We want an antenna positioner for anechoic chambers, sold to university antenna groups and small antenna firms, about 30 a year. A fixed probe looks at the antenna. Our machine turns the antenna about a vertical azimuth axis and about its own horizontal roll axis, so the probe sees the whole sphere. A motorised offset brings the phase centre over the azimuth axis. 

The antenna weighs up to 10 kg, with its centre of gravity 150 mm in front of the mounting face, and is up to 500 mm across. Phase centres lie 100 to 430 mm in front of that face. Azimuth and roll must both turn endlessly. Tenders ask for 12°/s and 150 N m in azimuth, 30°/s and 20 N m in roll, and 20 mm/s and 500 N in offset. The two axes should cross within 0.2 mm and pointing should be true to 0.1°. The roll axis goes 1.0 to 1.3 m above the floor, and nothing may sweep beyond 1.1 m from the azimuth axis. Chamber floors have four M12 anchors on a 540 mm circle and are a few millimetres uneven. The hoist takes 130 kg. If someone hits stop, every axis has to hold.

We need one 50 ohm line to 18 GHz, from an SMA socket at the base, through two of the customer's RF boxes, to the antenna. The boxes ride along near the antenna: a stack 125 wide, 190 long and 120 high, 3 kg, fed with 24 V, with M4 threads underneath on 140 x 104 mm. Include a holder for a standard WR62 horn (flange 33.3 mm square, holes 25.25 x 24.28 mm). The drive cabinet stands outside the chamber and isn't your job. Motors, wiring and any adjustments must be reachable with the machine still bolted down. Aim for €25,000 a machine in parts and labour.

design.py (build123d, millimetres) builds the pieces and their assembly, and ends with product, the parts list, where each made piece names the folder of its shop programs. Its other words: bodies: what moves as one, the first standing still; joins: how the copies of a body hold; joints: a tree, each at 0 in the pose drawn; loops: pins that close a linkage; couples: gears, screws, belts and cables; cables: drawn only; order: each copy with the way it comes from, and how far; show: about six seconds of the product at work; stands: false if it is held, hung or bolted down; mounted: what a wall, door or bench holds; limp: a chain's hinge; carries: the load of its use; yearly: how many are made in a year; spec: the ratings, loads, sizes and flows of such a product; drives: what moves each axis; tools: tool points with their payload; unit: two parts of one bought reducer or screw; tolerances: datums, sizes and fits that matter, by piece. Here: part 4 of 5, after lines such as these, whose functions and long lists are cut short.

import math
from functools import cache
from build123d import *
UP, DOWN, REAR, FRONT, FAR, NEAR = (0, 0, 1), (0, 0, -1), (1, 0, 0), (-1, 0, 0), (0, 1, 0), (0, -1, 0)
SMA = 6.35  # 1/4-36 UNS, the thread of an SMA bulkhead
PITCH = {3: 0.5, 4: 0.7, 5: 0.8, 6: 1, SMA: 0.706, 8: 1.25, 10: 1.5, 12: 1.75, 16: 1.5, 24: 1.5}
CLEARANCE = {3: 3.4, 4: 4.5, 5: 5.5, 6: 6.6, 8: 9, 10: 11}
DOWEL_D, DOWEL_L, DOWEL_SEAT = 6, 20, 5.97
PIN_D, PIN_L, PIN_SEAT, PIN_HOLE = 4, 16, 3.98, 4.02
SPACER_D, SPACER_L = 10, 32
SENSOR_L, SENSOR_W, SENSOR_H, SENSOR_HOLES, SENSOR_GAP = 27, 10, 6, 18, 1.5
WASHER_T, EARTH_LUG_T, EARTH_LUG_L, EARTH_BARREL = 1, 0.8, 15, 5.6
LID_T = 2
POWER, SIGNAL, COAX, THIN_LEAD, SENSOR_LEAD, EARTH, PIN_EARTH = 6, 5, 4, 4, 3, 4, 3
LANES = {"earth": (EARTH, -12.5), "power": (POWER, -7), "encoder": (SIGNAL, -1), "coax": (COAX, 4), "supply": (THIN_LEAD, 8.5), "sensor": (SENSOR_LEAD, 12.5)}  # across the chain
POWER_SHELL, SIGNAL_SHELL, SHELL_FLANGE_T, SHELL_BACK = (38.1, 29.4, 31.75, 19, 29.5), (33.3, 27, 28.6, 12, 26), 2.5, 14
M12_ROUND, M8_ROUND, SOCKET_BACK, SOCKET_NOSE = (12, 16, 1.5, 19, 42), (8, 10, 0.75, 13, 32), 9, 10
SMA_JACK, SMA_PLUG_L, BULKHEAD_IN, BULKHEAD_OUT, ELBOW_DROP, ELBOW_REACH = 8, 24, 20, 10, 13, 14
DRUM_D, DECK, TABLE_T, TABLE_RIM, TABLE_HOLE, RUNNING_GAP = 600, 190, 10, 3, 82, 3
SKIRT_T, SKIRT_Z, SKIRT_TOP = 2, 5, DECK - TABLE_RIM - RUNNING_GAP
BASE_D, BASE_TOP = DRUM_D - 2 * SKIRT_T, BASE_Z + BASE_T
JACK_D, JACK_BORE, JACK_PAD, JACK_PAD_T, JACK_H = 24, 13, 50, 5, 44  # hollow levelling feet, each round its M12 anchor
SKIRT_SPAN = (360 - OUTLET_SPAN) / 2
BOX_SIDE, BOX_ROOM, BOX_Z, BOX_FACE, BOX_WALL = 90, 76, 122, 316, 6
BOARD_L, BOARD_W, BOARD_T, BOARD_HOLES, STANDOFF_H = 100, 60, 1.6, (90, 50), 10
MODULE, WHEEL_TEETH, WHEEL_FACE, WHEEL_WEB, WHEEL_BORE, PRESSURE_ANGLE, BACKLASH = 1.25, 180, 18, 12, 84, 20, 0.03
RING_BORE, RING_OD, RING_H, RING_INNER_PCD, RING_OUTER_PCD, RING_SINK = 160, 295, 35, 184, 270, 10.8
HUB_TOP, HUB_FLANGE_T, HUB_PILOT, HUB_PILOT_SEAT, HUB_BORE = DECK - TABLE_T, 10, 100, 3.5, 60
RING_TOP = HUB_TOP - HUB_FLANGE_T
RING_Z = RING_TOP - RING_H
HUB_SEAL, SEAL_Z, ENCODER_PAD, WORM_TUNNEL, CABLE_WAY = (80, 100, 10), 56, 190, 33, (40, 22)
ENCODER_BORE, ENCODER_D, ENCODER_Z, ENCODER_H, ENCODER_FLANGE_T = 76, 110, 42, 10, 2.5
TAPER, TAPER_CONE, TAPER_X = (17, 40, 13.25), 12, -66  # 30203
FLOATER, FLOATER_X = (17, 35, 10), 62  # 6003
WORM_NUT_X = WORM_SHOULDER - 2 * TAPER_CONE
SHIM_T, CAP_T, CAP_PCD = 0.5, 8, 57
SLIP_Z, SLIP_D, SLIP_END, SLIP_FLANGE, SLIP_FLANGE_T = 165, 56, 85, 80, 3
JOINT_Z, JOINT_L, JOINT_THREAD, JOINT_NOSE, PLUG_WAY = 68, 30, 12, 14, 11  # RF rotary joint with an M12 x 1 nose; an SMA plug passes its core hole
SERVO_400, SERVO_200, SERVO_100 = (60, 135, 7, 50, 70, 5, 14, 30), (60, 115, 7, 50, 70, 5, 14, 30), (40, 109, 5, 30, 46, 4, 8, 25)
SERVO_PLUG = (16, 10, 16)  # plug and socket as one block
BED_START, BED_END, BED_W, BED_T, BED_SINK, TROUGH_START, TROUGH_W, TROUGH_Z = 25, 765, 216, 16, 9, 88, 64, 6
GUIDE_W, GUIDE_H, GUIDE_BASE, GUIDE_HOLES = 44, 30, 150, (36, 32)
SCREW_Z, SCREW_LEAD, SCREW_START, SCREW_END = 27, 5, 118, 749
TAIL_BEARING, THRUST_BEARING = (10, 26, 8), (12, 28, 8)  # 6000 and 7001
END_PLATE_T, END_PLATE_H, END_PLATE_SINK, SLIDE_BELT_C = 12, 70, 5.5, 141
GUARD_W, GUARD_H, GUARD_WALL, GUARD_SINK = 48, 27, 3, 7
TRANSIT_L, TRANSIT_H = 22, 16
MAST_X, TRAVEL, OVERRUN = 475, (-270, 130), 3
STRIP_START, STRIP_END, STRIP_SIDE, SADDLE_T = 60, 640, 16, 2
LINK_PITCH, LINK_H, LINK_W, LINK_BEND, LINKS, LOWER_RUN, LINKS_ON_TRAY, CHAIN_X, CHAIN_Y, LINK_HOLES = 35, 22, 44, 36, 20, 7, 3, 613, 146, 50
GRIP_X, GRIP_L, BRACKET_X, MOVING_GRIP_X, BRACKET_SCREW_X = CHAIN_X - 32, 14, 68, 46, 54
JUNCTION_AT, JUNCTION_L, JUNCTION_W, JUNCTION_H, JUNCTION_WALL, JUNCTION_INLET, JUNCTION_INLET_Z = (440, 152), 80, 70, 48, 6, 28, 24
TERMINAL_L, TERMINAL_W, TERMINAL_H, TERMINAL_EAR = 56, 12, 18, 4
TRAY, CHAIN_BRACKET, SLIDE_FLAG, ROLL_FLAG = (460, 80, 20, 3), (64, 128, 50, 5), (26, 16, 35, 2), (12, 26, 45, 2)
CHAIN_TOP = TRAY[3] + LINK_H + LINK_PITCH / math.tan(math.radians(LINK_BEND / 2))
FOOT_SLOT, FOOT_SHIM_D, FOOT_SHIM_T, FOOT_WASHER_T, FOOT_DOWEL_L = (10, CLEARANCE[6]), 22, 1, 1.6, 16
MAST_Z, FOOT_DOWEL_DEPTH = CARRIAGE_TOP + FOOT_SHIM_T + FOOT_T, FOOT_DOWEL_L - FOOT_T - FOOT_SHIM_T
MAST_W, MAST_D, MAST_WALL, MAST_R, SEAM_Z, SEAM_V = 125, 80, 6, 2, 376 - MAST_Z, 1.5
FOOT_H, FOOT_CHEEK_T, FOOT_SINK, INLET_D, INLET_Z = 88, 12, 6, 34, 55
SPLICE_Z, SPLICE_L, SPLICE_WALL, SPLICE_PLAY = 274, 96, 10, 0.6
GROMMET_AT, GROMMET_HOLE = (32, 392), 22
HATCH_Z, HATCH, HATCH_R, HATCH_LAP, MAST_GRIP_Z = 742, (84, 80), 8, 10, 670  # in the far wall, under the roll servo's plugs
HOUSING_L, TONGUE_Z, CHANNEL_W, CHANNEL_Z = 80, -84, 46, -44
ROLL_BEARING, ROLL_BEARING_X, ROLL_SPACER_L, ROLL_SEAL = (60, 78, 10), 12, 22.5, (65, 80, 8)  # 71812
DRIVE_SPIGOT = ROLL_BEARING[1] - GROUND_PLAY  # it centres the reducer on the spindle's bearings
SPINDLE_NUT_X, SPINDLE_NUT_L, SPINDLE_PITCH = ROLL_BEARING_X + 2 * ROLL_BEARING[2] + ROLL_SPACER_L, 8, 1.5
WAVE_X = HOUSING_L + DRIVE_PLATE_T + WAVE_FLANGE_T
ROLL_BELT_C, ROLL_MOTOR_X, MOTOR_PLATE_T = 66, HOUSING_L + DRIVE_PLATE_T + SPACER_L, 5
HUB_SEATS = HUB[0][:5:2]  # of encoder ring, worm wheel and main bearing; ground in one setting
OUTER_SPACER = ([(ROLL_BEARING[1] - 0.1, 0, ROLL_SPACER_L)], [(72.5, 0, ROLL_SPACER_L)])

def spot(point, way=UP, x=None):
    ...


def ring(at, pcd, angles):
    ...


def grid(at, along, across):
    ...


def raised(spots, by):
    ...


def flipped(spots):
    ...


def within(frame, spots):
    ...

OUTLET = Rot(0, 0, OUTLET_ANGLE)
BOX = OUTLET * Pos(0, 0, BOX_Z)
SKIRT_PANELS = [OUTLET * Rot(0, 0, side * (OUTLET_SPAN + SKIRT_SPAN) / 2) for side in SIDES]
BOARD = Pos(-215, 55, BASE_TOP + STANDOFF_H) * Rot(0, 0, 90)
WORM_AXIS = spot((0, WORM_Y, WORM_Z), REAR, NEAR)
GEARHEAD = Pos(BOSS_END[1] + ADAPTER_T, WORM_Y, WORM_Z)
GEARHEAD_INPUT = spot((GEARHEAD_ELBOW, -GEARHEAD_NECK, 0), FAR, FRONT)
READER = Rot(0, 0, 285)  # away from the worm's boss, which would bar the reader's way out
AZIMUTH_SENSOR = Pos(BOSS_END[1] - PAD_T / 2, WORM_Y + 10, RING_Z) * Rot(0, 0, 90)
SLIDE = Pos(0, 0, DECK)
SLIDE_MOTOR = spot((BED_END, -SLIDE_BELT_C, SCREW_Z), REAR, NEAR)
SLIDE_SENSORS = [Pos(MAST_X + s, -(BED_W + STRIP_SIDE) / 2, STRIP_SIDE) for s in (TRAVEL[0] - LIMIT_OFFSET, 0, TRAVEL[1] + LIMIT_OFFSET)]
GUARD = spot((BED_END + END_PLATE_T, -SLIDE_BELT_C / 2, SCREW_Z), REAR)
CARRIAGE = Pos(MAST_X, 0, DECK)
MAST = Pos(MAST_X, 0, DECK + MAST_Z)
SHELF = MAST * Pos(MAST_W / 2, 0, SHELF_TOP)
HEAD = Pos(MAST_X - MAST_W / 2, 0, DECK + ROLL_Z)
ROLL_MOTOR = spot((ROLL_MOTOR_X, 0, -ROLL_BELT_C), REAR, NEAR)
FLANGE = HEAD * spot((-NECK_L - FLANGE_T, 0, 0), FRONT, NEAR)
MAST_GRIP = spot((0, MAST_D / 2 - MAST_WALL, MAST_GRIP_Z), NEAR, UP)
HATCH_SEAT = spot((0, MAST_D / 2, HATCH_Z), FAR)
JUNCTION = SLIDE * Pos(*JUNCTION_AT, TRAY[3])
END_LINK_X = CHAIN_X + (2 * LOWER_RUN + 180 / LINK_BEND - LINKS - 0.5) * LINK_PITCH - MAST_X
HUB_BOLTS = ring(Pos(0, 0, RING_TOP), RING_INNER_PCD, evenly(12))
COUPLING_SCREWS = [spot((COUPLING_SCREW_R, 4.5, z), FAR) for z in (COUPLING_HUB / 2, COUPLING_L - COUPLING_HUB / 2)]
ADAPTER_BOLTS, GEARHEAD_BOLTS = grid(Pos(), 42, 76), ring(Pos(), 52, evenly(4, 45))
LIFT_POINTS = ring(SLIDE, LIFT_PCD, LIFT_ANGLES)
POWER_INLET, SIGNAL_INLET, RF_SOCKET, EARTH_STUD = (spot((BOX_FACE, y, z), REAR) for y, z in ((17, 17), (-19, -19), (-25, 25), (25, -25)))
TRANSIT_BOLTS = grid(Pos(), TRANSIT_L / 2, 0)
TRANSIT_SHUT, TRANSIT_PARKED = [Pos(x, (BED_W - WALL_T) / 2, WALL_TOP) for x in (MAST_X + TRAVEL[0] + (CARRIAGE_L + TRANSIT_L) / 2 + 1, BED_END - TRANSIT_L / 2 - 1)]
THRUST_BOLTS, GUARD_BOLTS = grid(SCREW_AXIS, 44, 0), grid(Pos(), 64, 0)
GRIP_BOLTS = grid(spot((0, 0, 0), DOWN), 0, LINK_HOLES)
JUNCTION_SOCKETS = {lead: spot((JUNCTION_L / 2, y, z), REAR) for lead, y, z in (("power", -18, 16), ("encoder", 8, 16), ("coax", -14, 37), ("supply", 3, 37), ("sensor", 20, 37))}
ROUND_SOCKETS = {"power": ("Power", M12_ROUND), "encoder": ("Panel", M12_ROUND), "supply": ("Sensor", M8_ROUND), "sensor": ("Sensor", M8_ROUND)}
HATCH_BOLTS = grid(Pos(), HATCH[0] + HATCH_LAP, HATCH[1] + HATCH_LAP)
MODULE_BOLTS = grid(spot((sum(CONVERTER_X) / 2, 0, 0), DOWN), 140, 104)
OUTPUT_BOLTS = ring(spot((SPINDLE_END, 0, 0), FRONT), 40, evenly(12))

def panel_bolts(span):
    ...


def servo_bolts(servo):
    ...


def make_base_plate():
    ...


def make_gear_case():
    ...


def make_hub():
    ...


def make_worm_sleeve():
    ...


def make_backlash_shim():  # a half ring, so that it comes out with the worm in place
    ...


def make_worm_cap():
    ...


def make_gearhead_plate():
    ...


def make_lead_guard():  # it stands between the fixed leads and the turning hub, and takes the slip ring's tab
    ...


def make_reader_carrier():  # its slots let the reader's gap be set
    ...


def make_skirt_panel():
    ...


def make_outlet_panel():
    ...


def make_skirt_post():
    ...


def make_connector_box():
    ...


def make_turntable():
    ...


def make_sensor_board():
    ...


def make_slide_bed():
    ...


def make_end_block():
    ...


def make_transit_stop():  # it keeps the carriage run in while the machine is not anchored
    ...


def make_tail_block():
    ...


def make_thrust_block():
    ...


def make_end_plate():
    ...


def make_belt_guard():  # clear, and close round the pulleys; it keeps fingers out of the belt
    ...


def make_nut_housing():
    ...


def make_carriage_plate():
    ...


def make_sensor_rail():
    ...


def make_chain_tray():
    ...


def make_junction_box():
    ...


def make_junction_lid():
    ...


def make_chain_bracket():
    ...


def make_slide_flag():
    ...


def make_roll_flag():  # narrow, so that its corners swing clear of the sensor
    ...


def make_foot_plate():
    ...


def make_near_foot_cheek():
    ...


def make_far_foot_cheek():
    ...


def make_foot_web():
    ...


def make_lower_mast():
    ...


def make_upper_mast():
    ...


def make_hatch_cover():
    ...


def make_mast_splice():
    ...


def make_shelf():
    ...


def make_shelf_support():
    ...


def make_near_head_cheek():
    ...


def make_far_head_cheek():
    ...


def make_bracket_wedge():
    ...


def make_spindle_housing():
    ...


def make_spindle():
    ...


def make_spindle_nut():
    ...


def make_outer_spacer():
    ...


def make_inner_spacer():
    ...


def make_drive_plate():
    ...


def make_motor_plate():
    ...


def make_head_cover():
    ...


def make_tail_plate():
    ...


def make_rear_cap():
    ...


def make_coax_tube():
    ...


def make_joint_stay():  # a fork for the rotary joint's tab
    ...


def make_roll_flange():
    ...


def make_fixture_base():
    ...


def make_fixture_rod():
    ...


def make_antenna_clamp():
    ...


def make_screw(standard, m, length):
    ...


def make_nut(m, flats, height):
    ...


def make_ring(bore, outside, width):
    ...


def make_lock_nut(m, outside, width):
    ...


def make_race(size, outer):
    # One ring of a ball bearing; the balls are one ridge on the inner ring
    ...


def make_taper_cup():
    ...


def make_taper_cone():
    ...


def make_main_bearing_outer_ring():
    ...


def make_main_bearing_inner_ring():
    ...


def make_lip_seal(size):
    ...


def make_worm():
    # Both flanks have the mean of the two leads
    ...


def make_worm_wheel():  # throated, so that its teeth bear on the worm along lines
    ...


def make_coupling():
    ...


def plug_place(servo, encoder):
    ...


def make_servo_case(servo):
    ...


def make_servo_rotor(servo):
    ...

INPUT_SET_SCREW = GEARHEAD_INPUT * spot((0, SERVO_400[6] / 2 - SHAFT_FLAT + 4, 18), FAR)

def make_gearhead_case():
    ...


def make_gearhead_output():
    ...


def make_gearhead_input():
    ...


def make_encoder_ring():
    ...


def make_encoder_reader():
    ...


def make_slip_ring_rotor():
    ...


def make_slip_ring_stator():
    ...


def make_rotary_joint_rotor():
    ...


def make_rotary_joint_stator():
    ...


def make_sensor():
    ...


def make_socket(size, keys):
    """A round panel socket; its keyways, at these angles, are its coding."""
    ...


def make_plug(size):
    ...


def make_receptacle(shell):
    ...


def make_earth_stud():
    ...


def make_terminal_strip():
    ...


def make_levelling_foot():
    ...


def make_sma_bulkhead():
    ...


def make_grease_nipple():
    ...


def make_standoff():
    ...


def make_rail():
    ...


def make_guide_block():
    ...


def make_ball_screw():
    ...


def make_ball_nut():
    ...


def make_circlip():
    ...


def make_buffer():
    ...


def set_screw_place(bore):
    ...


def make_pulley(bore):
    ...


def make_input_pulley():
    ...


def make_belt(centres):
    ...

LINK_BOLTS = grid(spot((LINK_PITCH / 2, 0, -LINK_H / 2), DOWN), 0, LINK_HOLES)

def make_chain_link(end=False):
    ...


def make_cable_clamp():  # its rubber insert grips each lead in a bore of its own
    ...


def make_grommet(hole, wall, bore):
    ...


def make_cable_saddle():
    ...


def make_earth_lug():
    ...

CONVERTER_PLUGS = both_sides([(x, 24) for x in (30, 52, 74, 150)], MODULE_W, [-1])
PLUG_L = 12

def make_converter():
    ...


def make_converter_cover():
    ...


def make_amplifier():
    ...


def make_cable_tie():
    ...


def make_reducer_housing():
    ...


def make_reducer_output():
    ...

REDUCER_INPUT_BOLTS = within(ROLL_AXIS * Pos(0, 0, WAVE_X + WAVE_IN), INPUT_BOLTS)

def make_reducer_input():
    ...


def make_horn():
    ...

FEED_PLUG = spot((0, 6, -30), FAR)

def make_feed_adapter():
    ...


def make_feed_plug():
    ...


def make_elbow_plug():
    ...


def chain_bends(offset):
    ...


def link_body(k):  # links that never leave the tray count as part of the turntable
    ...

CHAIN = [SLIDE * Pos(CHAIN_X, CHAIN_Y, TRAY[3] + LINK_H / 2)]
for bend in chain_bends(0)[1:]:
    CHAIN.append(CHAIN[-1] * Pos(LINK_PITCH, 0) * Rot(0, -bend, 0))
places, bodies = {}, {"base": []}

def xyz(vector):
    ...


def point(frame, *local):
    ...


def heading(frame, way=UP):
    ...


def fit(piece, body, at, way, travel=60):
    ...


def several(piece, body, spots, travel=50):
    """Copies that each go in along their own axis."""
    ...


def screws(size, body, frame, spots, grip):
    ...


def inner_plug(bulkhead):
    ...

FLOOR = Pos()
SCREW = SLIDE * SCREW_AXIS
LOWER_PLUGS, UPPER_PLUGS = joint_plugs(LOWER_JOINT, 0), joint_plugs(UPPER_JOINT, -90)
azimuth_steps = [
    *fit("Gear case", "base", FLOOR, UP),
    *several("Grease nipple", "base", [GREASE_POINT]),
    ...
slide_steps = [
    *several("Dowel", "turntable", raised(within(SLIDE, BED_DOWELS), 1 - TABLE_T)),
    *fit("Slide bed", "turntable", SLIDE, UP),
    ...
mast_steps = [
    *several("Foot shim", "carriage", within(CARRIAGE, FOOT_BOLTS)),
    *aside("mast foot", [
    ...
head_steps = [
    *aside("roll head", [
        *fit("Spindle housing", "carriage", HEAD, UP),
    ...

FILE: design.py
# Anchors, levelling feet, board, grease nipple, backlash shims, encoder reader, azimuth motor, the slide's belt and the roll servo's plugs are within reach when these are off.
cover_steps = [
    *[step for panel in SKIRT_PANELS for step in fit("Skirt panel", "base", panel, heading(panel, REAR), 280) + screws("Button screw M5x10", "base", panel, panel_bolts(SKIRT_SPAN), SKIRT_T)],
    *fit("Belt guard", "turntable", SLIDE * GUARD, REAR),
    *screws("Cap screw M5x30", "turntable", SLIDE * GUARD, GUARD_BOLTS, GUARD_H - GUARD_SINK),
    *several("Hatch cover", "carriage", [MAST * HATCH_SEAT]),
    *screws("Button screw M4x8", "carriage", MAST * HATCH_SEAT, HATCH_BOLTS, LID_T),
    *several("Blanking plug", "turntable", LIFT_POINTS),
    # The transit stop is parked here only when all four anchors are tight; until then it shuts the carriage in.
    *fit("Transit stop", "turntable", SLIDE * TRANSIT_PARKED, UP),
    *screws("Cap screw M4x25", "turntable", SLIDE * TRANSIT_PARKED, TRANSIT_BOLTS, TRANSIT_H),
]


# Cables
BASE_LANE, DECK_LANE = JOINT_Z - JOINT_L - 1 - ELBOW_DROP, TRAY[3] + LINK_H / 2
INLET_LANE = CHAIN_TOP - LINK_H / 2 - MAST_Z


def laid(body, frame, d, corners):
    """Points and directions along straights through the corners, with a bend of 3.3 diameters' radius at each."""
    corners = [Vector(point(frame, *c)) for c in corners]
    ways = [(b - a).normalized() for a, b in zip(corners, corners[1:])]
    through = [(corners[0], ways[0])]
    for corner, before, after in zip(corners[1:], ways, ways[1:]):
        lead = 3.3 * d * math.tan(math.radians(before.get_angle(after)) / 2)
        through += [(corner - before * lead, before), (corner + after * lead, after)]
    return [[body, xyz(p), xyz(way)] for p, way in through + [(corners[-1], ways[-1])]]


def hung(body, frame, through):
    return [[body, point(frame, *p), heading(frame, Vector(way).normalized())] for p, way in through]


def cable(d, *runs, finish="black rubber"):
    return {"d": d, "finish": finish, "through": [p for run in runs for p in run]}


def servo_plug(frame, servo, encoder, out=0):
    return point(frame * plug_place(servo, encoder), 0, SERVO_PLUG[1] / 2 + out, 0)


def from_plug(plug, straight, length=SMA_PLUG_L, frame=FLOOR):
    return [point(frame.inverse() * plug, 0, 0, length + out) for out in (0, straight)]


def from_elbow(plug, straight):
    return [point(plug, ELBOW_REACH + out, 0, ELBOW_DROP) for out in (0, straight)]


def to_inlet(inlet, across, up, start):
    return [point(BOX * inlet, across, up, z) for z in (start - BOX_FACE, -SHELL_BACK)]


def out_of_case(y, reach):
    """From the slip ring's stator down the lead guard, out by its door and through the case's cable way."""
    x = 14 if abs(y) < 15 else 11
    return [point(OUTLET, x, y, SLIP_END), point(OUTLET, x, y, BASE_LANE), point(OUTLET, reach, y, BASE_LANE)]


def stator_lead(d, y, riser, *inlet):
    return cable(d, laid("base", FLOOR, d, out_of_case(y, riser) + to_inlet(*inlet, riser)))


def azimuth_lead(d, encoder, radius, z, end):
    plug = servo_plug(GEARHEAD * GEARHEAD_INPUT, SERVO_400, encoder)
    return cable(d, laid("base", FLOOR, d, [plug, (*plug[:2], z)] + [xyz(at.position) for at in ring(Pos(0, 0, z), 2 * radius, (320, 280, 240, 215))] + end))


def from_rotor(x, y, z):
    return [(x, y, SLIP_Z + SLIP_FLANGE_T - DECK), (x, y, z)]


def near_way(lane, z, reach):
    y = -BED_W / 2 - STRIP_SIDE - 8 - lane
    return [(-36 - lane, -70 - lane / 2, z), (25 - lane / 2, y, z), (reach, y, z)]


def far_way(lane, z):
    """Round the far side of the slide, and in by the junction box's grommet."""
    x, y = JUNCTION_AT[0] - JUNCTION_L / 2, JUNCTION_AT[1] + lane
    return [(-16 - lane, 92 + lane / 2, z), (22 - lane / 2, y + 8, z), (110, y + 12, z), (x - 80, y, z), (x - 30, y, z + 10), (x + 10, y, z + 10)]


def on_strip(y, z):
    return [(JUNCTION_AT[0] - TERMINAL_W / 2 - out, JUNCTION_AT[1] + y, z) for out in (4, 0)]


def rotor_lead(d, x, y, lane):
    return cable(d, laid("turntable", SLIDE, d, from_rotor(x, y, DECK_LANE) + far_way(lane, DECK_LANE) + on_strip(lane - 8, DECK_LANE + 8)))


def socket_tail(d, lead):
    _, y, z = JUNCTION_SOCKETS[lead].position
    top = JUNCTION_WALL + TERMINAL_H
    start = [(TERMINAL_W / 2, y, z)] if z < top else [(0, y, top), (0, y, z)]
    return cable(d, laid("turntable", JUNCTION, d, start + [(JUNCTION_L / 2 - SOCKET_BACK, y, z)]))


def slide_motor_lead(d, x, y, lane, encoder):
    plug = point(SLIDE_MOTOR * plug_place(SERVO_200, encoder), 0, 0, -SERVO_PLUG[2] / 2)
    return cable(d, laid("turntable", SLIDE, d, from_rotor(x, y, DECK_LANE) + [(-48 - lane, y - 4, DECK_LANE)] + near_way(lane, 6, 520) + [(600, *plug[1:]), plug]))


def slide_sensor_lead(k):
    x, y, z = point(SLIDE_SENSORS[k], -SENSOR_L / 2, 0, SENSOR_H / 2)
    near = near_way(0, 18 - 3.5 * k, x - 75)
    far = far_way(3.3 * k, DECK_LANE + 6) + on_strip(8 + 3.5 * k, DECK_LANE + 10)
    return cable(SENSOR_LEAD, laid("turntable", SLIDE, SENSOR_LEAD, far[::-1] + [(-30 - 3.3 * k, 0, 28 - 3.5 * k)] + near + [(x - 45, near[-1][1], z), (x - 15, y, z), (x, y, z)]))


def through_chain(lead, start, end):
    """Between the clamps at both ends of the chain, to the carriage."""
    d, lane = LANES[lead]
    y = CHAIN_Y + lane
    return (laid("turntable", SLIDE, d, start + [(GRIP_X - (14 if lane > 0 else 24), y, DECK_LANE), (CHAIN_X - 15, y, DECK_LANE)]),
            [[link_body(k), point(at, LINK_PITCH / 2, lane, 0), heading(at, REAR)] for k, at in enumerate(CHAIN)],
            laid("carriage", MAST, d, [(END_LINK_X - 12, y, INLET_LANE), (-lane, y, INLET_LANE)] + end))


def mast_lead(lead, riser, end):
    d, lane = LANES[lead]
    reach = ROUND_SOCKETS[lead][1][4] if lead in ROUND_SOCKETS else SMA_PLUG_L + 3
    start = from_plug(JUNCTION * JUNCTION_SOCKETS[lead], 48 - reach, reach, SLIDE)
    return cable(d, *through_chain(lead, start, [(-lane, riser, INLET_LANE), (-lane, riser, SPLICE_Z)] + end))


def head_lead(lead, slack, end):
    """Up the mast and through its clamp, with slack enough to draw the plug."""
    x, y = -LANES[lead][1], MAST_GRIP.position.Y - LINK_H / 2
    return mast_lead(lead, 12, [(x, 12, MAST_GRIP_Z - 150), (x, y, MAST_GRIP_Z - 50), (x, y, MAST_GRIP_Z + 18), slack] + in_head(*end))


def from_lug(lug, straight, across=0):
    return [point(lug, EARTH_LUG_L + out, across, EARTH_BARREL / 2) for out in (0, straight)]


def earth_lead(*runs, d=EARTH):
    return cable(d, *runs, finish="#8aa822 plastic")


def in_head(*corners):
    return [point(MAST.inverse() * HEAD, *c) for c in corners]


def to_module(plug, dx, loop):
    x, z = GROMMET_AT[0] + dx, GROMMET_AT[1]
    return [(x, 0, z), (x, -MAST_D / 2 - 22, z)] + loop + [point(MAST.inverse() * SHELF * CONVERTER_PLUGS[plug], 0, 0, PLUG_L + out) for out in (26, 0)]


def patch_lead(first, second, *between):
    return cable(COAX, laid("carriage", SHELF, COAX, [point(first, 0, 0, PLUG_L), point(first, 0, 0, PLUG_L + 18), *between, point(second, 0, 0, PLUG_L + 18), point(second, 0, 0, PLUG_L)]))


TERMINALS = {"J1": (0, 22), "J2": (-16, -22), "J3": (24, -22)}


def to_terminal(name):
    x, y = TERMINALS[name]
    return [point(BOARD, x, y + math.copysign(out, y), BOARD_T + 4) for out in (28, 8)]


def placed(piece, shape):
    return [at * shape for at in places[piece]]


# Pieces
ALLOY, SHEET_ALLOY, STEEL_SHEET = "aluminium 6061-T6", "aluminium 5052-H32", "steel DC01"
PAINT, ANODISED = "#e3e7e5 paint", "aluminium"
STANDARDS = {"Cap screw": "ISO4762", "Countersunk screw": "ISO10642", "Button screw": "ISO7380", "Set screw": "ISO4026"}


def made(material, finish, *names, **more):
    return {name: {"folder": name.lower().replace(" ", "_"), "material": material, "finish": finish, **more} for name in names}


def bought(sold_as, material, finish, grams, threads=(), **more):
    return {"bought": sold_as, "material": material, "finish": finish, "grams": grams, **({"threads": threads} if threads else {}), **more}


def thread(spots, d, depth, male=False, pitch=None):
    return [{"male": male, "d": d, "pitch": pitch or PITCH[d], "from": xyz(at.position), "to": point(at, 0, 0, -depth)} for at in spots]


def rings(name, sold_as, outer_grams, inner_grams, threads=()):
    return {f"{name} outer ring": bought(sold_as, "bearing steel", "ground steel", outer_grams), f"{name} inner ring": bought(sold_as, "bearing steel", "ground steel", inner_grams, threads)}


def round_pair(kind, rating, size, grams):
    m, mount, pitch, *_ = size
    coupling = [Pos(0, 0, SOCKET_NOSE)]
    return {f"{kind} socket": bought(f"circular connector {rating}, panel socket M{mount} x {pitch}", "brass", "nickel", grams, thread([Pos()], mount, SOCKET_BACK, True, pitch) + thread(coupling, m, 7, pitch=1)),
            f"{kind} plug": bought(f"circular connector {rating}, moulded cable plug", "plastic", "black plastic", 0.6 * grams, thread(coupling, m, 6, True, 1))}


def servo_pieces(name, rating, grams):
    sold_as = f"AC servo motor {rating}, with 24 V holding brake and absolute encoder"
    return {name: bought(sold_as, "aluminium", "black paint", 0.75 * grams), f"{name} rotor": bought(sold_as, "steel", "bright steel", 0.25 * grams)}


WORM_SET = "matched dual-lead worm gear set for rotary tables, 125 centres, 180 to 1: ground worm, throated bronze wheel"
CONVERTER_UNIT = "RF frequency converter module 24 V 12 W"
GEARHEAD_UNIT = "right-angle planetary gearbox, frame 60, 5 to 1"
REDUCER_UNIT = "hollow-shaft strain wave gear, hat type, without output bearing, size 17, ratio 100, 24 N m"
RAIL_UNIT = "profile rail and carriage 20, standard, 680 long, 17.8 kN"
SCREW_UNIT = "ball screw and nut 16 x 5, thread 631 long, 13.5 kN"
ENCODER_UNIT = "magnetic encoder ring and reader 110, bore 76, absolute 19 bit"
SLIP_UNIT = "through-bore slip ring 56, 30 ways, 250 V 5 A"
JOINT_UNIT = "coaxial RF rotary joint, SMA, 18 GHz"
CHAIN_UNIT = "cable drag chain, 16 x 32 inside, pitch 35, radius 55, with end links"

if __name__ == "__main__":
    assembly = Compound(children=[
        *placed("Gear case", make_gear_case()),  # Gear case
        *placed("Grease nipple", make_grease_nipple()),  # Grease nipple
        *placed("Hub seal", make_lip_seal(HUB_SEAL)),  # Hub seal
        *placed("Hub", make_hub()),  # Hub
        *placed("Main bearing outer ring", make_main_bearing_outer_ring()),  # Main bearing outer ring
        *placed("Main bearing inner ring", make_main_bearing_inner_ring()),  # Main bearing inner ring
        *placed("Dowel", make_ring(0, DOWEL_D, DOWEL_L)),  # Dowel
        *placed("Worm wheel", make_worm_wheel()),  # Worm wheel
        *placed("Worm sleeve", make_worm_sleeve()),  # Worm sleeve
        *placed("Backlash shim", make_backlash_shim()),  # Backlash shim
        *placed("Worm", make_worm()),  # Worm
        *placed("Worm taper bearing outer ring", make_taper_cup()),  # Worm taper bearing outer ring
        *placed("Worm taper bearing inner ring", make_taper_cone()),  # Worm taper bearing inner ring
        *placed("Worm lock nut", make_lock_nut(15, 25, 7)),  # Worm lock nut
        *placed("Worm shim", make_ring(TAPER[1], TAPER[1] + 4, SHIM_T)),  # Worm shim
        *placed("Worm cap", make_worm_cap()),  # Worm cap
        *placed("Worm floating bearing outer ring", make_race(FLOATER, outer=True)),  # Worm floating bearing outer ring
        *placed("Worm floating bearing inner ring", make_race(FLOATER, outer=False)),  # Worm floating bearing inner ring
        *placed("Bellows coupling", make_coupling()),  # Bellows coupling
        *placed("Gearhead case", make_gearhead_case()),  # Gearhead case
        *placed("Gearhead output", make_gearhead_output()),  # Gearhead output
        *placed("Gearhead input", make_gearhead_input()),  # Gearhead input
        *placed("Gearhead plate", make_gearhead_plate()),  # Gearhead plate
        *placed("Azimuth servo", make_servo_case(SERVO_400)),  # Azimuth servo
        *placed("Azimuth servo rotor", make_servo_rotor(SERVO_400)),  # Azimuth servo rotor
        *placed("Encoder ring", make_encoder_ring()),  # Encoder ring
        *placed("Encoder reader", make_encoder_reader()),  # Encoder reader
        *placed("Reader carrier", make_reader_carrier()),  # Reader carrier
        *placed("Slip ring stator", make_slip_ring_stator()),  # Slip ring stator
        *placed("Slip ring rotor", make_slip_ring_rotor()),  # Slip ring rotor
        *placed("Rotary joint stator", make_rotary_joint_stator()),  # Rotary joint stator
        *placed("Rotary joint rotor", make_rotary_joint_rotor()),  # Rotary joint rotor
        *placed("Elbow plug", make_elbow_plug()),  # Elbow plug
        *placed("Base plate", make_base_plate()),  # Base plate
        *placed("Lead guard", make_lead_guard()),  # Lead guard
        *placed("Skirt post", make_skirt_post()),  # Skirt post
        *placed("Earth lug", make_earth_lug()),  # Earth lug
        *placed("Levelling foot", make_levelling_foot()),  # Levelling foot
        *placed("Levelling lock nut", make_nut(JACK_D, 36, 12)),  # Levelling lock nut
        *placed("Proximity sensor", make_sensor()),  # Proximity sensor
        *placed("Board standoff", make_standoff()),  # Board standoff
        *placed("Sensor board", make_sensor_board()),  # Sensor board
        *placed("Outlet panel", make_outlet_panel()),  # Outlet panel
        *placed("Connector box", make_connector_box()),  # Connector box
        *placed("Power receptacle", make_receptacle(POWER_SHELL)),  # Power receptacle
        *placed("Signal receptacle", make_receptacle(SIGNAL_SHELL)),  # Signal receptacle
        *placed("Earth stud", make_earth_stud()),  # Earth stud
        *placed("SMA bulkhead", make_sma_bulkhead()),  # SMA bulkhead
        *placed("Turntable", make_turntable()),  # Turntable
        *placed("Spacer", make_ring(5.3, SPACER_D, SPACER_L)),  # Spacer
        *placed("Washer M5", make_ring(5.3, 10, WASHER_T)),  # Washer M5
        *placed("Table grommet", make_grommet(TABLE_HOLE, TABLE_T - HUB_PILOT_SEAT, 40)),  # Table grommet
        *placed("Blanking plug", make_screw("ISO4026", 12, TABLE_T)),  # Blanking plug
        *placed("Slide bed", make_slide_bed()),  # Slide bed
        *placed("Guide rail", make_rail()),  # Guide rail
        *placed("Guide block", make_guide_block()),  # Guide block
        *placed("Ball screw", make_ball_screw()),  # Ball screw
        *placed("Ball nut", make_ball_nut()),  # Ball nut
        *placed("Nut housing", make_nut_housing()),  # Nut housing
        *placed("Thrust block", make_thrust_block()),  # Thrust block
        *placed("Thrust shim", make_ring(22, THRUST_BEARING[1] - 0.1, SHIM_T)),  # Thrust shim
        *placed("Screw thrust bearing outer ring", make_race(THRUST_BEARING, outer=True)),  # Screw thrust bearing outer ring
        *placed("Screw thrust bearing inner ring", make_race(THRUST_BEARING, outer=False)),  # Screw thrust bearing inner ring
        *placed("Screw lock nut", make_lock_nut(12, 21, 8)),  # Screw lock nut
        *placed("Screw tail bearing outer ring", make_race(TAIL_BEARING, outer=True)),  # Screw tail bearing outer ring
        *placed("Screw tail bearing inner ring", make_race(TAIL_BEARING, outer=False)),  # Screw tail bearing inner ring
        *placed("Circlip", make_circlip()),  # Circlip
        *placed("Tail block", make_tail_block()),  # Tail block
        *placed("End block", make_end_block()),  # End block
        *placed("Buffer", make_buffer()),  # Buffer
        *placed("End plate", make_end_plate()),  # End plate
        *placed("Slide servo", make_servo_case(SERVO_200)),  # Slide servo
        *placed("Slide servo rotor", make_servo_rotor(SERVO_200)),  # Slide servo rotor
        *placed("Nut M5", make_nut(5, 8, 4.7)),  # Nut M5
        *placed("Nut M4", make_nut(4, 7, 3.2)),  # Nut M4
        *placed("Pulley bore 10", make_pulley(10)),  # Pulley bore 10

        *placed("Pulley bore 14", make_pulley(14)),  # Pulley bore 14
        *placed("Slide belt", make_belt(SLIDE_BELT_C)),  # Slide belt
        *placed("Carriage plate", make_carriage_plate()),  # Carriage plate
        *placed("Sensor rail", make_sensor_rail()),  # Sensor rail
        *placed("Cable saddle", make_cable_saddle()),  # Cable saddle
        *placed("Slide flag", make_slide_flag()),  # Slide flag
        *placed("Chain tray", make_chain_tray()),  # Chain tray
        *placed("Cable clamp", make_cable_clamp()),  # Cable clamp
        *placed("Junction box", make_junction_box()),  # Junction box
        *placed("Junction lid", make_junction_lid()),  # Junction lid
        *placed("Box grommet", make_grommet(JUNCTION_INLET, JUNCTION_WALL, 22)),  # Box grommet
        *placed("Terminal strip", make_terminal_strip()),  # Terminal strip
        *placed("Power socket", make_socket(M12_ROUND, (45, 180))),  # Power socket
        *placed("Panel socket", make_socket(M12_ROUND, (0,))),  # Panel socket
        *placed("Sensor socket", make_socket(M8_ROUND, (0,))),  # Sensor socket
        *placed("Power plug", make_plug(M12_ROUND)),  # Power plug
        *placed("Panel plug", make_plug(M12_ROUND)),  # Panel plug
        *placed("Sensor plug", make_plug(M8_ROUND)),  # Sensor plug
        *placed("Lower mast", make_lower_mast()),  # Lower mast
        *placed("Foot web", make_foot_web()),  # Foot web
        *placed("Near foot cheek", make_near_foot_cheek()),  # Near foot cheek
        *placed("Far foot cheek", make_far_foot_cheek()),  # Far foot cheek
        *placed("Foot plate", make_foot_plate()),  # Foot plate
        *placed("Foot shim", make_ring(CLEARANCE[6], FOOT_SHIM_D, FOOT_SHIM_T)),  # Foot shim
        *placed("Foot dowel", make_ring(0, DOWEL_D, FOOT_DOWEL_L)),  # Foot dowel
        *placed("Washer M6", make_ring(6.4, 12, FOOT_WASHER_T)),  # Washer M6
        *placed("Inlet grommet", make_grommet(INLET_D, MAST_WALL + FOOT_CHEEK_T, 30)),  # Inlet grommet
        *placed("Chain bracket", make_chain_bracket()),  # Chain bracket
        *placed("Chain end link", make_chain_link(end=True)),  # Chain end link
        *placed("Chain link", make_chain_link()),  # Chain link
        *placed("Mast splice", make_mast_splice()),  # Mast splice
        *placed("Upper mast", make_upper_mast()),  # Upper mast
        *placed("Hatch cover", make_hatch_cover()),  # Hatch cover
        *placed("Grommet", make_grommet(GROMMET_HOLE, MAST_WALL, 16)),  # Grommet
        *placed("Shelf support", make_shelf_support()),  # Shelf support
        *placed("Shelf", make_shelf()),  # Shelf
        *placed("Converter module", make_converter()),  # Converter module
        *placed("Converter end cover", make_converter_cover()),  # Converter end cover
        *placed("Amplifier module", make_amplifier()),  # Amplifier module
        *placed("Cable tie", make_cable_tie()),  # Cable tie
        *placed("Spindle housing", make_spindle_housing()),  # Spindle housing
        *placed("Roll bearing outer ring", make_race(ROLL_BEARING, outer=True)),  # Roll bearing outer ring
        *placed("Roll bearing inner ring", make_race(ROLL_BEARING, outer=False)),  # Roll bearing inner ring
        *placed("Outer spacer", make_outer_spacer()),  # Outer spacer
        *placed("Inner spacer", make_inner_spacer()),  # Inner spacer
        *placed("Spindle seal", make_lip_seal(ROLL_SEAL)),  # Spindle seal
        *placed("Spindle", make_spindle()),  # Spindle
        *placed("Spindle nut", make_spindle_nut()),  # Spindle nut
        *placed("Nut locking screw", make_screw("ISO4026", 3, 5)),  # Nut locking screw
        *placed("Roll shim", make_ring(OUTER_SPACER[1][0][0], OUTER_SPACER[0][0][0], SHIM_T)),  # Roll shim
        *placed("Coax tube", make_coax_tube()),  # Coax tube
        *placed("Drive plate", make_drive_plate()),  # Drive plate
        *placed("Reducer housing", make_reducer_housing()),  # Reducer housing
        *placed("Reducer output", make_reducer_output()),  # Reducer output
        *placed("Wave generator", make_reducer_input()),  # Wave generator
        *placed("Reducer pulley", make_input_pulley()),  # Reducer pulley
        *placed("Roll servo", make_servo_case(SERVO_100)),  # Roll servo
        *placed("Roll servo rotor", make_servo_rotor(SERVO_100)),  # Roll servo rotor
        *placed("Motor plate", make_motor_plate()),  # Motor plate
        *placed("Pulley bore 8", make_pulley(8)),  # Pulley bore 8
        *placed("Roll belt", make_belt(ROLL_BELT_C)),  # Roll belt
        *placed("Roll flag", make_roll_flag()),  # Roll flag
        *placed("Near head cheek", make_near_head_cheek()),  # Near head cheek
        *placed("Far head cheek", make_far_head_cheek()),  # Far head cheek
        *placed("Bracket wedge", make_bracket_wedge()),  # Bracket wedge
        *placed("Tail plate", make_tail_plate()),  # Tail plate
        *placed("Joint stay", make_joint_stay()),  # Joint stay
        *placed("Head cover", make_head_cover()),  # Head cover
        *placed("Rear cap", make_rear_cap()),  # Rear cap
        *placed("Roll flange", make_roll_flange()),  # Roll flange
        *placed("Flange dowel", make_ring(0, PIN_D, PIN_L)),  # Flange dowel
        *placed("Fixture base", make_fixture_base()),  # Fixture base
        *placed("Fixture rod", make_fixture_rod()),  # Fixture rod
        *placed("Antenna clamp", make_antenna_clamp()),  # Antenna clamp
        *placed("Feed adapter", make_feed_adapter()),  # Feed adapter
        *placed("Feed plug", make_feed_plug()),  # Feed plug
        *placed("Horn antenna", make_horn()),  # Horn antenna
        *placed("Skirt panel", make_skirt_panel()),  # Skirt panel
        *placed("Belt guard", make_belt_guard()),  # Belt guard
        *placed("Transit stop", make_transit_stop()),  # Transit stop
        *placed("Button screw M4x8", make_screw("ISO7380", 4, 8)),  # Button screw M4x8
        *placed("Button screw M4x10", make_screw("ISO7380", 4, 10)),  # Button screw M4x10
        *placed("Button screw M4x12", make_screw("ISO7380", 4, 12)),  # Button screw M4x12
        *placed("Button screw M4x16", make_screw("ISO7380", 4, 16)),  # Button screw M4x16
        *placed("Button screw M5x10", make_screw("ISO7380", 5, 10)),  # Button screw M5x10
        *placed("Cap screw M3x8", make_screw("ISO4762", 3, 8)),  # Cap screw M3x8
        *placed("Cap screw M3x12", make_screw("ISO4762", 3, 12)),  # Cap screw M3x12
        *placed("Cap screw M3x20", make_screw("ISO4762", 3, 20)),  # Cap screw M3x20
        *placed("Cap screw M4x10", make_screw("ISO4762", 4, 10)),  # Cap screw M4x10
        *placed("Cap screw M4x12", make_screw("ISO4762", 4, 12)),  # Cap screw M4x12
        *placed("Cap screw M4x16", make_screw("ISO4762", 4, 16)),  # Cap screw M4x16
        *placed("Cap screw M4x20", make_screw("ISO4762", 4, 20)),  # Cap screw M4x20
        *placed("Cap screw M4x25", make_screw("ISO4762", 4, 25)),  # Cap screw M4x25
        *placed("Cap screw M5x10", make_screw("ISO4762", 5, 10)),  # Cap screw M5x10
        *placed("Cap screw M5x12", make_screw("ISO4762", 5, 12)),  # Cap screw M5x12
        *placed("Cap screw M5x16", make_screw("ISO4762", 5, 16)),  # Cap screw M5x16
        *placed("Cap screw M5x20", make_screw("ISO4762", 5, 20)),  # Cap screw M5x20
        *placed("Cap screw M5x25", make_screw("ISO4762", 5, 25)),  # Cap screw M5x25
        *placed("Cap screw M5x30", make_screw("ISO4762", 5, 30)),  # Cap screw M5x30
        *placed("Cap screw M5x40", make_screw("ISO4762", 5, 40)),  # Cap screw M5x40
        *placed("Cap screw M5x45", make_screw("ISO4762", 5, 45)),  # Cap screw M5x45
        *placed("Cap screw M6x20", make_screw("ISO4762", 6, 20)),  # Cap screw M6x20
        *placed("Cap screw M8x16", make_screw("ISO4762", 8, 16)),  # Cap screw M8x16
        *placed("Cap screw M8x25", make_screw("ISO4762", 8, 25)),  # Cap screw M8x25
        *placed("Cap screw M10x40", make_screw("ISO4762", 10, 40)),  # Cap screw M10x40
        *placed("Countersunk screw M3x10", make_screw("ISO10642", 3, 10)),  # Countersunk screw M3x10
        *placed("Countersunk screw M3x12", make_screw("ISO10642", 3, 12)),  # Countersunk screw M3x12
        *placed("Countersunk screw M4x16", make_screw("ISO10642", 4, 16)),  # Countersunk screw M4x16
        *placed("Countersunk screw M4x20", make_screw("ISO10642", 4, 20)),  # Countersunk screw M4x20
        *placed("Countersunk screw M5x12", make_screw("ISO10642", 5, 12)),  # Countersunk screw M5x12
        *placed("Countersunk screw M5x16", make_screw("ISO10642", 5, 16)),  # Countersunk screw M5x16
        *placed("Countersunk screw M6x20", make_screw("ISO10642", 6, 20)),  # Countersunk screw M6x20
        *placed("Countersunk screw M8x25", make_screw("ISO10642", 8, 25)),  # Countersunk screw M8x25
        *placed("Countersunk screw M10x25", make_screw("ISO10642", 10, 25)),  # Countersunk screw M10x25
        *placed("Set screw M4x4", make_screw("ISO4026", 4, 4)),  # Set screw M4x4
        *placed("Set screw M4x6", make_screw("ISO4026", 4, 6)),  # Set screw M4x6
    ])

product = {
    "name": "Roll-over-azimuth antenna positioner",
    "yearly": 30,
    "pieces": {
        **made("mild steel S235", "grey paint", "Base plate"),
        **made("cast iron", "grey paint", "Gear case"),
        **made("steel C45", "blackened steel", "Hub", "Worm sleeve", "Worm cap"),
        **made("steel C45", "ground steel", "Outer spacer", "Inner spacer"),
        **made("mild steel S235", "ground steel", "Backlash shim"),
        **made("PA12", "grey plastic", "Lead guard"),
        **made("stainless steel 303", "stainless steel", "Spindle", threads=thread([Pos(0, 0, SPINDLE_NUT_X + 10)], ROLL_BEARING[0], 8, True, SPINDLE_PITCH)),
        **made("steel C45", "blackened steel", "Spindle nut", threads=thread([Pos(0, 0, SPINDLE_NUT_L)], ROLL_BEARING[0], SPINDLE_NUT_L, False, SPINDLE_PITCH)),
        **made(STEEL_SHEET, "zinc steel", "Slide flag", "Roll flag"),
        **made(SHEET_ALLOY, PAINT, "Skirt panel", "Outlet panel", "Shelf support", "Hatch cover"),
        **made("mild steel S235", PAINT, "Chain bracket"),
        **made("structural steel S355", "zinc steel", "Chain tray"),
        **made("PC", "clear", "Belt guard"),
        **made(SHEET_ALLOY, ANODISED, "Head cover", "Junction lid"),
        **made("aluminium 6063-T6", PAINT, "Lower mast", "Upper mast"),
        **made(ALLOY, PAINT, "Connector box", "Turntable", "Foot plate", "Near foot cheek", "Far foot cheek", "Foot web", "Shelf", "Near head cheek", "Far head cheek", "Bracket wedge"),
        **made(ALLOY, ANODISED, "Skirt post", "Gearhead plate", "Reader carrier", "Slide bed", "Transit stop", "End block", "End plate", "Junction box", "Nut housing", "Carriage plate", "Sensor rail",
               "Mast splice", "Spindle housing", "Drive plate", "Motor plate", "Tail plate", "Rear cap", "Coax tube", "Joint stay",
               "Fixture base", "Fixture rod", "Antenna clamp"),
        **made(ALLOY, "dark grey anodised aluminium", "Roll flange"),
        **made(ALLOY, "black anodised", "Tail block", "Thrust block"),
        **made("FR4", "green", "Sensor board"),
        **rings("Main bearing", "sealed crossed roller bearing RU228X, preloaded, bore 160, outside 295", 6546, 4854, thread(HUB_BOLTS, 10, RING_H)),
        **rings("Worm taper bearing", "precision tapered bearing 30203 P5, bore 17, outside 40", 27, 50),
        **rings("Worm floating bearing", "sealed ball bearing 6003, 17 x 35 x 10", 22, 17),
        **rings("Screw thrust bearing", "sealed angular contact bearing 7001 2RS, flush ground, 12 x 28 x 8", 12, 9),
        **rings("Screw tail bearing", "sealed ball bearing 6000, 10 x 26 x 8", 11, 8),
        **rings("Roll bearing", "angular contact bearing 71812, 60 x 78 x 10", 50, 55),
        **servo_pieces("Azimuth servo", "400 W 1.27 N m", 1700),
        **servo_pieces("Slide servo", "200 W 0.64 N m", 1400),
        **servo_pieces("Roll servo", "100 W 0.32 N m", 700),
        "Worm": bought(WORM_SET, "case-hardening steel 16MnCr5", "ground steel", 420, thread([Pos(0, 0, WORM_NUT_X)], 15, 8, True, 1)),
        "Worm wheel": bought(WORM_SET, "phosphor bronze", "bronze", 4150),
        "Gearhead case": bought(GEARHEAD_UNIT, "aluminium", "aluminium", 1300, thread(flipped(within(spot((0, 0, 0), REAR), GEARHEAD_BOLTS) + within(GEARHEAD_INPUT, servo_bolts(SERVO_400))), 5, 11)),
        "Gearhead output": bought(GEARHEAD_UNIT, "steel", "bright steel", 210),
        "Gearhead input": bought(GEARHEAD_UNIT, "steel", "bright steel", 100, thread([INPUT_SET_SCREW], 4, 3.5)),
        "Reducer housing": bought(REDUCER_UNIT, "alloy steel", "grey steel", 680),
        "Reducer output": bought(REDUCER_UNIT, "alloy steel", "bright steel", 160, thread(OUTPUT_BOLTS, 3, 6)),
        "Wave generator": bought(REDUCER_UNIT, "alloy steel", "bright steel", 120, thread(REDUCER_INPUT_BOLTS, 3, 5.5)),
        "Bellows coupling": bought("bellows coupling 40 x 48 with clamp hubs, bores 14, 14 N m", "stainless steel", "stainless steel", 300, thread(raised(COUPLING_SCREWS, -5), 4, 9)),
        "Worm lock nut": bought("self-locking bearing nut M15x1", "steel", "black steel", 13, thread([Pos(0, 0, 7)], 15, 7, pitch=1)),
        "Screw lock nut": bought("self-locking bearing nut M12x1", "steel", "black steel", 12, thread([Pos(0, 0, 8)], 12, 8, pitch=1)),
        "Worm shim": bought("peel shim 40 x 44 x 0.5", "stainless steel", "stainless steel", 1),
        "Thrust shim": bought("peel shim 22 x 27.9 x 0.5", "stainless steel", "stainless steel", 0.9),
        "Roll shim": bought("peel shim 72.5 x 77.9 x 0.5", "stainless steel", "stainless steel", 2.5),
        "Foot shim": bought("peel shim 6.6 x 22 x 1", "stainless steel", "stainless steel", 2.7),
        "Nut locking screw": bought("brass-tipped set screw M3 x 5", "steel", "black steel", 0.25, thread([Pos()], 3, 5, True)),
        "Grease nipple": bought("grease nipple M6 x 1, straight", "steel", "zinc steel", 3, thread([Pos()], 6, 6, True)),
        "Earth lug": bought("earth ring terminal M5, toothed eye, for 4 mm2", "copper", "tin", 2),
        "Cable saddle": bought("screw-mount cable clip 25 x 22", "PA6", "black plastic", 2),
        "Hub seal": bought("rotary shaft seal 80 x 100 x 10, type A, nbr", "rubber", "black rubber", 62),
        "Spindle seal": bought("rotary shaft seal 65 x 80 x 8, type A, nbr", "rubber", "black rubber", 28),
        "Encoder ring": bought(ENCODER_UNIT, "steel", "black steel", 490),
        "Encoder reader": bought(ENCODER_UNIT, "zinc die casting", "zinc", 32),
        "Slip ring stator": bought(SLIP_UNIT, "aluminium", "black paint", 380),
        "Slip ring rotor": bought(SLIP_UNIT, "aluminium", "aluminium", 270, thread([spot((0, 0, JOINT_Z), DOWN)], JOINT_THREAD, 16, pitch=1)),
        "Rotary joint stator": bought(JOINT_UNIT, "stainless steel", "stainless steel", 30, thread([Pos(0, 0, -JOINT_L)], SMA, SMA_JACK, True)),
        "Rotary joint rotor": bought(JOINT_UNIT, "stainless steel", "stainless steel", 20, thread([Pos(0, 0, JOINT_NOSE)], JOINT_THREAD, JOINT_NOSE, True, 1)
                                     + thread([Pos(0, 0, JOINT_NOSE + SMA_JACK)], SMA, SMA_JACK, True)),
        "Proximity sensor": bought("flat inductive proximity sensor 27 x 10 x 6, 24 V PNP, range 3", "plastic", "#c8862c plastic", 6),
        "Power receptacle": bought("circular connector MS3102 20-29P, box mount, threaded coupling, 17 pins, 500 V 13 A", "aluminium", "#5b5f45 paint", 50),
        "Signal receptacle": bought("circular connector MS3112 18-32P, box mount, bayonet, 32 pins, 7.5 A", "aluminium", "nickel", 30),
        **round_pair("Power", "M12, M-coded, 5 poles and earth, 630 V 8 A", M12_ROUND, 20),
        **round_pair("Panel", "M12, A-coded, 8 poles, screened, 30 V 2 A", M12_ROUND, 20),
        **round_pair("Sensor", "M8, 3 poles, 60 V 4 A", M8_ROUND, 8),
        "Terminal strip": bought("two-tier terminal strip, 20 ways, 300 V 10 A, with bridges and an earthing foot", "PA6", "grey plastic", 25),
        "Earth stud": bought("earth stud M5 x 30 with hexagon collar", "brass", "nickel", 7, thread([Pos()], 5, 14, True) + thread([Pos(0, 0, 16)], 5, 13, True)),
        "Levelling foot": bought("hollow levelling foot M24 x 1.5 for an M12 anchor, pad 50", "steel", "zinc steel", 160, thread([Pos(0, 0, JACK_H - 10)], JACK_D, JACK_H - 10 - JACK_PAD_T, True)),
        "Blanking plug": bought("flush blanking plug M12 x 10", "PA6", "#e3e7e5 plastic", 1.2, thread([Pos()], 12, TABLE_T, True)),
        "SMA bulkhead": bought("SMA bulkhead feed-through, 1/4-36", "brass", "gold", 7, thread([Pos(0, 0, BULKHEAD_OUT)], SMA, BULKHEAD_OUT + BULKHEAD_IN, True)),
        "Board standoff": bought("hexagon standoff M3 x 10, male and female", "brass", "brass", 2, thread([Pos()], 3, 6, True) + thread([Pos(0, 0, STANDOFF_H)], 3, 7)),
        "Guide rail": bought(RAIL_UNIT, "bearing steel", "ground steel", 1500),
        "Guide block": bought(RAIL_UNIT, "bearing steel", "ground steel", 300, thread(grid(Pos(0, 0, GUIDE_H), *GUIDE_HOLES), 5, 7)),
        "Ball screw": bought(SCREW_UNIT, "bearing steel", "bright steel", 960, thread([Pos(0, 0, BED_END + 10)], 12, 12, True, 1)),
        "Ball nut": bought(SCREW_UNIT, "bearing steel", "grey steel", 220),
        "Circlip": bought("external circlip DIN471 10 x 1", "spring steel", "black steel", 0.4, flexible=True),
        "Buffer": bought("rubber stop buffer 15 x 10 with M4 stud", "rubber", "black rubber", 4, thread([Pos()], 4, 10, True)),
        **{f"Pulley bore {bore}": bought(f"timing pulley HTD 3M, 36 teeth, 9 mm belt, bore {bore}", "aluminium 6061", "aluminium", 33, thread([set_screw_place(bore)], 4, 5.5)) for bore in (8, 10, 14)},
        "Reducer pulley": bought("timing pulley HTD 3M, 36 teeth, 9 mm belt, flange mount, bore 19", "aluminium 6061", "aluminium", 30),
        "Slide belt": bought("timing belt round-tooth 3 mm, 9 wide, endless, 390 long, 130 teeth", "rubber", "black rubber", 8, flexible=True),
        "Roll belt": bought("timing belt round-tooth 3 mm, 9 wide, endless, 240 long, 80 teeth", "rubber", "black rubber", 5, flexible=True),
        "Chain link": bought(CHAIN_UNIT, "PA6", "black plastic", 12),
        "Chain end link": bought(CHAIN_UNIT, "PA6", "black plastic", 18, thread(LINK_BOLTS, 4, 13)),
        "Cable clamp": bought("strain relief cable clamp with rubber insert, for six leads of 3 to 6", "PA6", "black plastic", 18, thread(GRIP_BOLTS, 4, 13)),
        "Grommet": bought("rubber grommet for a hole of 22 in a wall of 6, bore 16", "rubber", "black rubber", 3),
        "Table grommet": bought("rubber grommet for a hole of 82 in a wall of 6.5, bore 40", "rubber", "#d9dcda rubber", 50),
        "Box grommet": bought("rubber grommet for a hole of 28 in a wall of 6, bore 22", "rubber", "black rubber", 4),
        "Inlet grommet": bought("rubber sleeve grommet for a hole of 34 in a wall of 18, bore 30", "rubber", "black rubber", 7),
        "Converter module": bought(CONVERTER_UNIT, "aluminium", "black paint", 1540, thread(MODULE_BOLTS, 4, 10)),
        "Converter end cover": bought(CONVERTER_UNIT, "aluminium", "#f0efe8 paint", 60),
        "Amplifier module": bought("RF low-noise amplifier module 24 V 3 W, fed through its coaxial line", "aluminium", "#f0efe8 paint", 1100),
        "Cable tie": bought("cable tie 530 x 5", "PA6", "black plastic", 4, flexible=True),
        "Horn antenna": bought("standard gain horn WR62", "aluminium", "#f2f2ee paint", 90),
        "Feed adapter": bought("waveguide to coaxial adapter WR62, SMA", "aluminium", "#f2f2ee paint", 30, thread(raised([FEED_PLUG], SMA_JACK), SMA, SMA_JACK, True)),
        "Feed plug": bought("SMA cable plug", "stainless steel", "stainless steel", 6, thread(flipped([Pos()]), SMA, SMA_JACK + 1)),
        "Elbow plug": bought("SMA right-angle cable plug", "stainless steel", "stainless steel", 7, thread(flipped([Pos()]), SMA, SMA_JACK)),
        "Spacer": bought("spacer sleeve 10 x 32, bore 5.3", "steel", "zinc steel", 14),
        "Dowel": {"bought": f"ISO2338 {DOWEL_D}x{DOWEL_L}"},
        "Foot dowel": {"bought": f"ISO2338 {DOWEL_D}x{FOOT_DOWEL_L}"},
        "Flange dowel": {"bought": f"ISO2338 {PIN_D}x{PIN_L}"},
        "Levelling lock nut": {"bought": "ISO4035 M24x1.5"},
        "Washer M5": {"bought": "ISO7089 M5"},
        "Washer M6": {"bought": "ISO7089 M6"},
        "Nut M5": {"bought": "ISO4032 M5"},
        "Nut M4": {"bought": "ISO4032 M4"},
        **{name: {"bought": name.replace(kind, standard)} for name in places for kind, standard in STANDARDS.items() if name.startswith(kind)},
    },
    "bodies": bodies,
    # Screws, set screws and the rotary joints' noses in the three drives go in with threadlocker, which is not listed as a join
    "joins": [
        ["Hub seal-1", "Gear case-1", "press"], ["Spindle seal-1", "Spindle housing-1", "press"],
        ["Dowel-1", "Hub-1", "press"], ["Dowel-2", "Turntable-1", "press"], ["Dowel-3", "Turntable-1", "press"],
        ["Foot dowel-1", "Carriage plate-1", "rests"], ["Foot dowel-2", "Carriage plate-1", "rests"], ["Flange dowel-1", "Spindle-1", "press"], ["Flange dowel-2", "Roll flange-1", "press"],
        *[[f"Worm {name} inner ring-{k}", "Worm-1", "press"] for name, k in (("taper bearing", 1), ("taper bearing", 2), ("floating bearing", 1))],
        ["Bellows coupling-1", "Worm-1", "clamp"], ["Bellows coupling-1", "Gearhead output-1", "clamp"],
        ["Cable tie-1", "Converter module-1", "tie"], ["Cable tie-1", "Amplifier module-1", "tie"],
    ],
    "tolerances": {
        "Hub": {"datums": [[0, RING_BORE / 2 + 2, RING_TOP], [RING_BORE / 2, 0, RING_TOP - 6]],
                "features": [{"at": [d / 2, 0, (low + high) / 2], "size": "h5", "position": 0.01, "ra": 0.4} for d, low, high in HUB_SEATS]},
        "Spindle": {"features": [{"at": [ROLL_BEARING[0] / 2, 0, ROLL_BEARING_X + ROLL_BEARING[2] / 2], "size": "js5", "position": 0.01, "ra": 0.4}]},
        "Spindle housing": {"features": [{"at": [ROLL_BEARING_X + ROLL_BEARING[2] / 2, ROLL_BEARING[1] / 2, 0], "size": "JS6"}]},
        "Drive plate": {"features": [{"at": [HOUSING_L - 1, DRIVE_SPIGOT / 2, 0], "size": "h7"}]},
        "together": [["Foot plate", "Carriage plate"]],
    },
    "joints": [
        {"name": "azimuth", "type": "hinge", "on": "base", "moves": "turntable", "at": [0, 0, RING_Z + RING_H / 2], "axis": UP},
        {"name": "offset", "type": "slide", "on": "turntable", "moves": "carriage", "at": point(CARRIAGE, 0, 0, SCREW_Z), "axis": REAR, "range": TRAVEL},
        {"name": "roll", "type": "hinge", "on": "carriage", "moves": "spindle", "at": point(HEAD, HOUSING_L / 2, 0, 0), "axis": REAR},
        {"name": "worm", "type": "hinge", "on": "base", "moves": "worm", "at": xyz(WORM_AXIS.position), "axis": REAR},
        {"name": "azimuth rotor", "type": "hinge", "on": "base", "moves": "azimuth rotor", "at": xyz((GEARHEAD * GEARHEAD_INPUT).position), "axis": FAR},
        {"name": "ball screw", "type": "hinge", "on": "turntable", "moves": "ball screw", "at": point(SCREW, 0, 0, SCREW_END), "axis": REAR},
        {"name": "slide rotor", "type": "hinge", "on": "turntable", "moves": "slide rotor", "at": xyz((SLIDE * SLIDE_MOTOR).position), "axis": REAR},
        {"name": "wave generator", "type": "hinge", "on": "carriage", "moves": "wave generator", "at": point(HEAD, WAVE_X, 0, 0), "axis": REAR},
        {"name": "roll rotor", "type": "hinge", "on": "carriage", "moves": "roll rotor", "at": xyz((HEAD * ROLL_MOTOR).position), "axis": REAR},
        *[{"name": f"chain {k}", "type": "hinge", "on": link_body(k - 1), "moves": link_body(k), "at": xyz(CHAIN[k].position), "axis": NEAR,
           "range": [-3 * (k > LINKS_ON_TRAY) - chain_bends(0)[k], LINK_BEND + 3 - chain_bends(0)[k]], "limp": True} for k in range(LINKS_ON_TRAY, LINKS - 1)],  # the tray keeps the first from bending back
    ],
    "loops": [{"between": [link_body(LINKS - 2), "carriage"], "at": xyz(CHAIN[-1].position), "axis": NEAR}],
    "couples": [
        {"follows": "worm", "drive": "azimuth", "ratio": WHEEL_TEETH, "between": ["Worm-1", "Worm wheel-1"]},
        {"follows": "azimuth rotor", "drive": "worm", "ratio": 5, "between": ["Gearhead input-1", "Gearhead output-1"], "unit": True},
        {"follows": "ball screw", "drive": "offset", "ratio": -360 / SCREW_LEAD, "between": ["Ball screw-1", "Ball nut-1"], "unit": True},
        {"follows": "slide rotor", "drive": "ball screw", "between": ["Pulley bore 14-1", "Pulley bore 10-1"], "belt": "Slide belt-1"},
        {"follows": "wave generator", "drive": "roll", "ratio": 101, "between": ["Wave generator-1", "Reducer output-1"], "unit": True},  # the flexspline stands, the circular spline turns
        {"follows": "roll rotor", "drive": "wave generator", "between": ["Pulley bore 8-1", "Reducer pulley-1"], "belt": "Roll belt-1"},
    ],
    "drives": [
        {"joint": "azimuth", "by": ["Azimuth servo-1", "Azimuth servo rotor-1"], "rated": 150, "peak": 300, "speed": 12, "brake": True},  # the drive's current limit keeps to what the bronze teeth bear
        {"joint": "offset", "by": ["Slide servo-1", "Slide servo rotor-1"], "rated": 500, "peak": 1500, "speed": 20, "brake": True},
        {"joint": "roll", "by": ["Roll servo-1", "Roll servo rotor-1"], "rated": 20, "peak": 54, "speed": 30, "brake": True},
    ],
    "tools": [{"on": "Roll flange-1", "at": point(FLANGE, 0, 0, 150), "payload_kg": 10}],
    # The drives, the 24 V supply, the safety relay and the stop buttons are in a cabinet outside the chamber.
    # Each drive limits its motor's current and trips on overload.
    # A stop button takes the torque off all three drives and opens the brake rail, so the brakes close.
    # A switch on the chamber's door does the same while the door stands open.
    # Rails: 200 V three-phase from each drive (azimuth 2.5 A, slide 1.6 A, roll 0.9 A; three times that at peak);
    #        24 V 1 A for the brakes, from the safety relay; 5 V 0.2 A to each encoder, from its drive;
    #        24 V 0.7 A for sensors and RF modules, through fuse F1 of the sensor board.
    # All three motors and brakes come in by the power receptacle; all encoders and J1 by the signal receptacle, which no power plug fits.
    # Azimuth motor and brake: drive 1, straight from the receptacle. Its encoder and the ring encoder: drive 1, a signal cable each.
    # Slide motor and brake, and its encoder: drive 2, through the slip ring and along the near side of the bed.
    # Roll motor and brake, and its encoder: drive 3, through the slip ring, the junction box, the chain and the mast.
    # Each power cable has three phases, earth and a brake pair.
    # The slip ring's 30 ways: motors and brakes 10, encoders 8, 24 V and its return 2, sensor signals 4, earth 6 in parallel.
    # The junction box's terminal strip shares the 24 V among four sensors and the modules; all that flexes in the chain plugs in there, each kind with its own coding.
    # Earth, 4 mm2: the stud on the connector box to the base plate, then through the slip ring to the turntable, and on to the mast's foot.
    # The power receptacle's size 16 pins take 1.5 mm2: two carry earth, and their leads share one lug on the base plate.
    # Paint and anodising are masked under the lugs, the terminal strip and the skirt's screws.
    # Azimuth home: J3 of the board. Slide limits, slide home, roll home and the modules' supply: junction box and slip ring to J2. J1 goes to the controller's inputs.
    # RF: socket, lower rotary joint, junction box, chain, converter, amplifier, tail plate, upper rotary joint, fixture base, horn; each length unplugs by itself.
    "cables": [
        azimuth_lead(POWER, False, 255, 154, to_inlet(POWER_INLET, 7, 6, 250)),
        azimuth_lead(SIGNAL, True, 240, 145, [point(OUTLET, 205, 30, 120)] + to_inlet(SIGNAL_INLET, -2, 7, 205)),
        stator_lead(POWER, 5.5, 250, POWER_INLET, -9, -2), stator_lead(POWER, 12, 230, POWER_INLET, -2, 6),
        stator_lead(SIGNAL, -6, 240, SIGNAL_INLET, 6, 4), stator_lead(SIGNAL, -11.5, 255, SIGNAL_INLET, 4, -6),
        cable(SIGNAL, laid("base", FLOOR, SIGNAL, out_of_case(-17, 172) + to_terminal("J2"))),
        cable(SIGNAL, laid("base", FLOOR, SIGNAL, to_terminal("J1")[::-1] + [point(OUTLET, 255, -70, 60)] + to_inlet(SIGNAL_INLET, -4, -7, 268))),
        cable(THIN_LEAD, laid("base", FLOOR, THIN_LEAD, [point(READER, ENCODER_D / 2 + r, 0, ENCODER_Z + 5) for r in (25, 125)]
                              + [xyz(at.position) for at in ring(Pos(0, 0, 75), 370, (255, 225))] + to_inlet(SIGNAL_INLET, -8, 0, 235))),
        cable(SENSOR_LEAD, laid("base", FLOOR, SENSOR_LEAD, [point(AZIMUTH_SENSOR, x, 0, SENSOR_H / 2) for x in (SENSOR_L / 2, 45)]
                                + [xyz(at.position) for at in ring(Pos(0, 0, BASE_TOP + 15), 390, (65, 100, 135))] + to_terminal("J3"))),
        cable(COAX, laid("base", FLOOR, COAX, from_elbow(LOWER_PLUGS[1], 170) + from_plug(inner_plug(BOX * RF_SOCKET), 80)[::-1])),
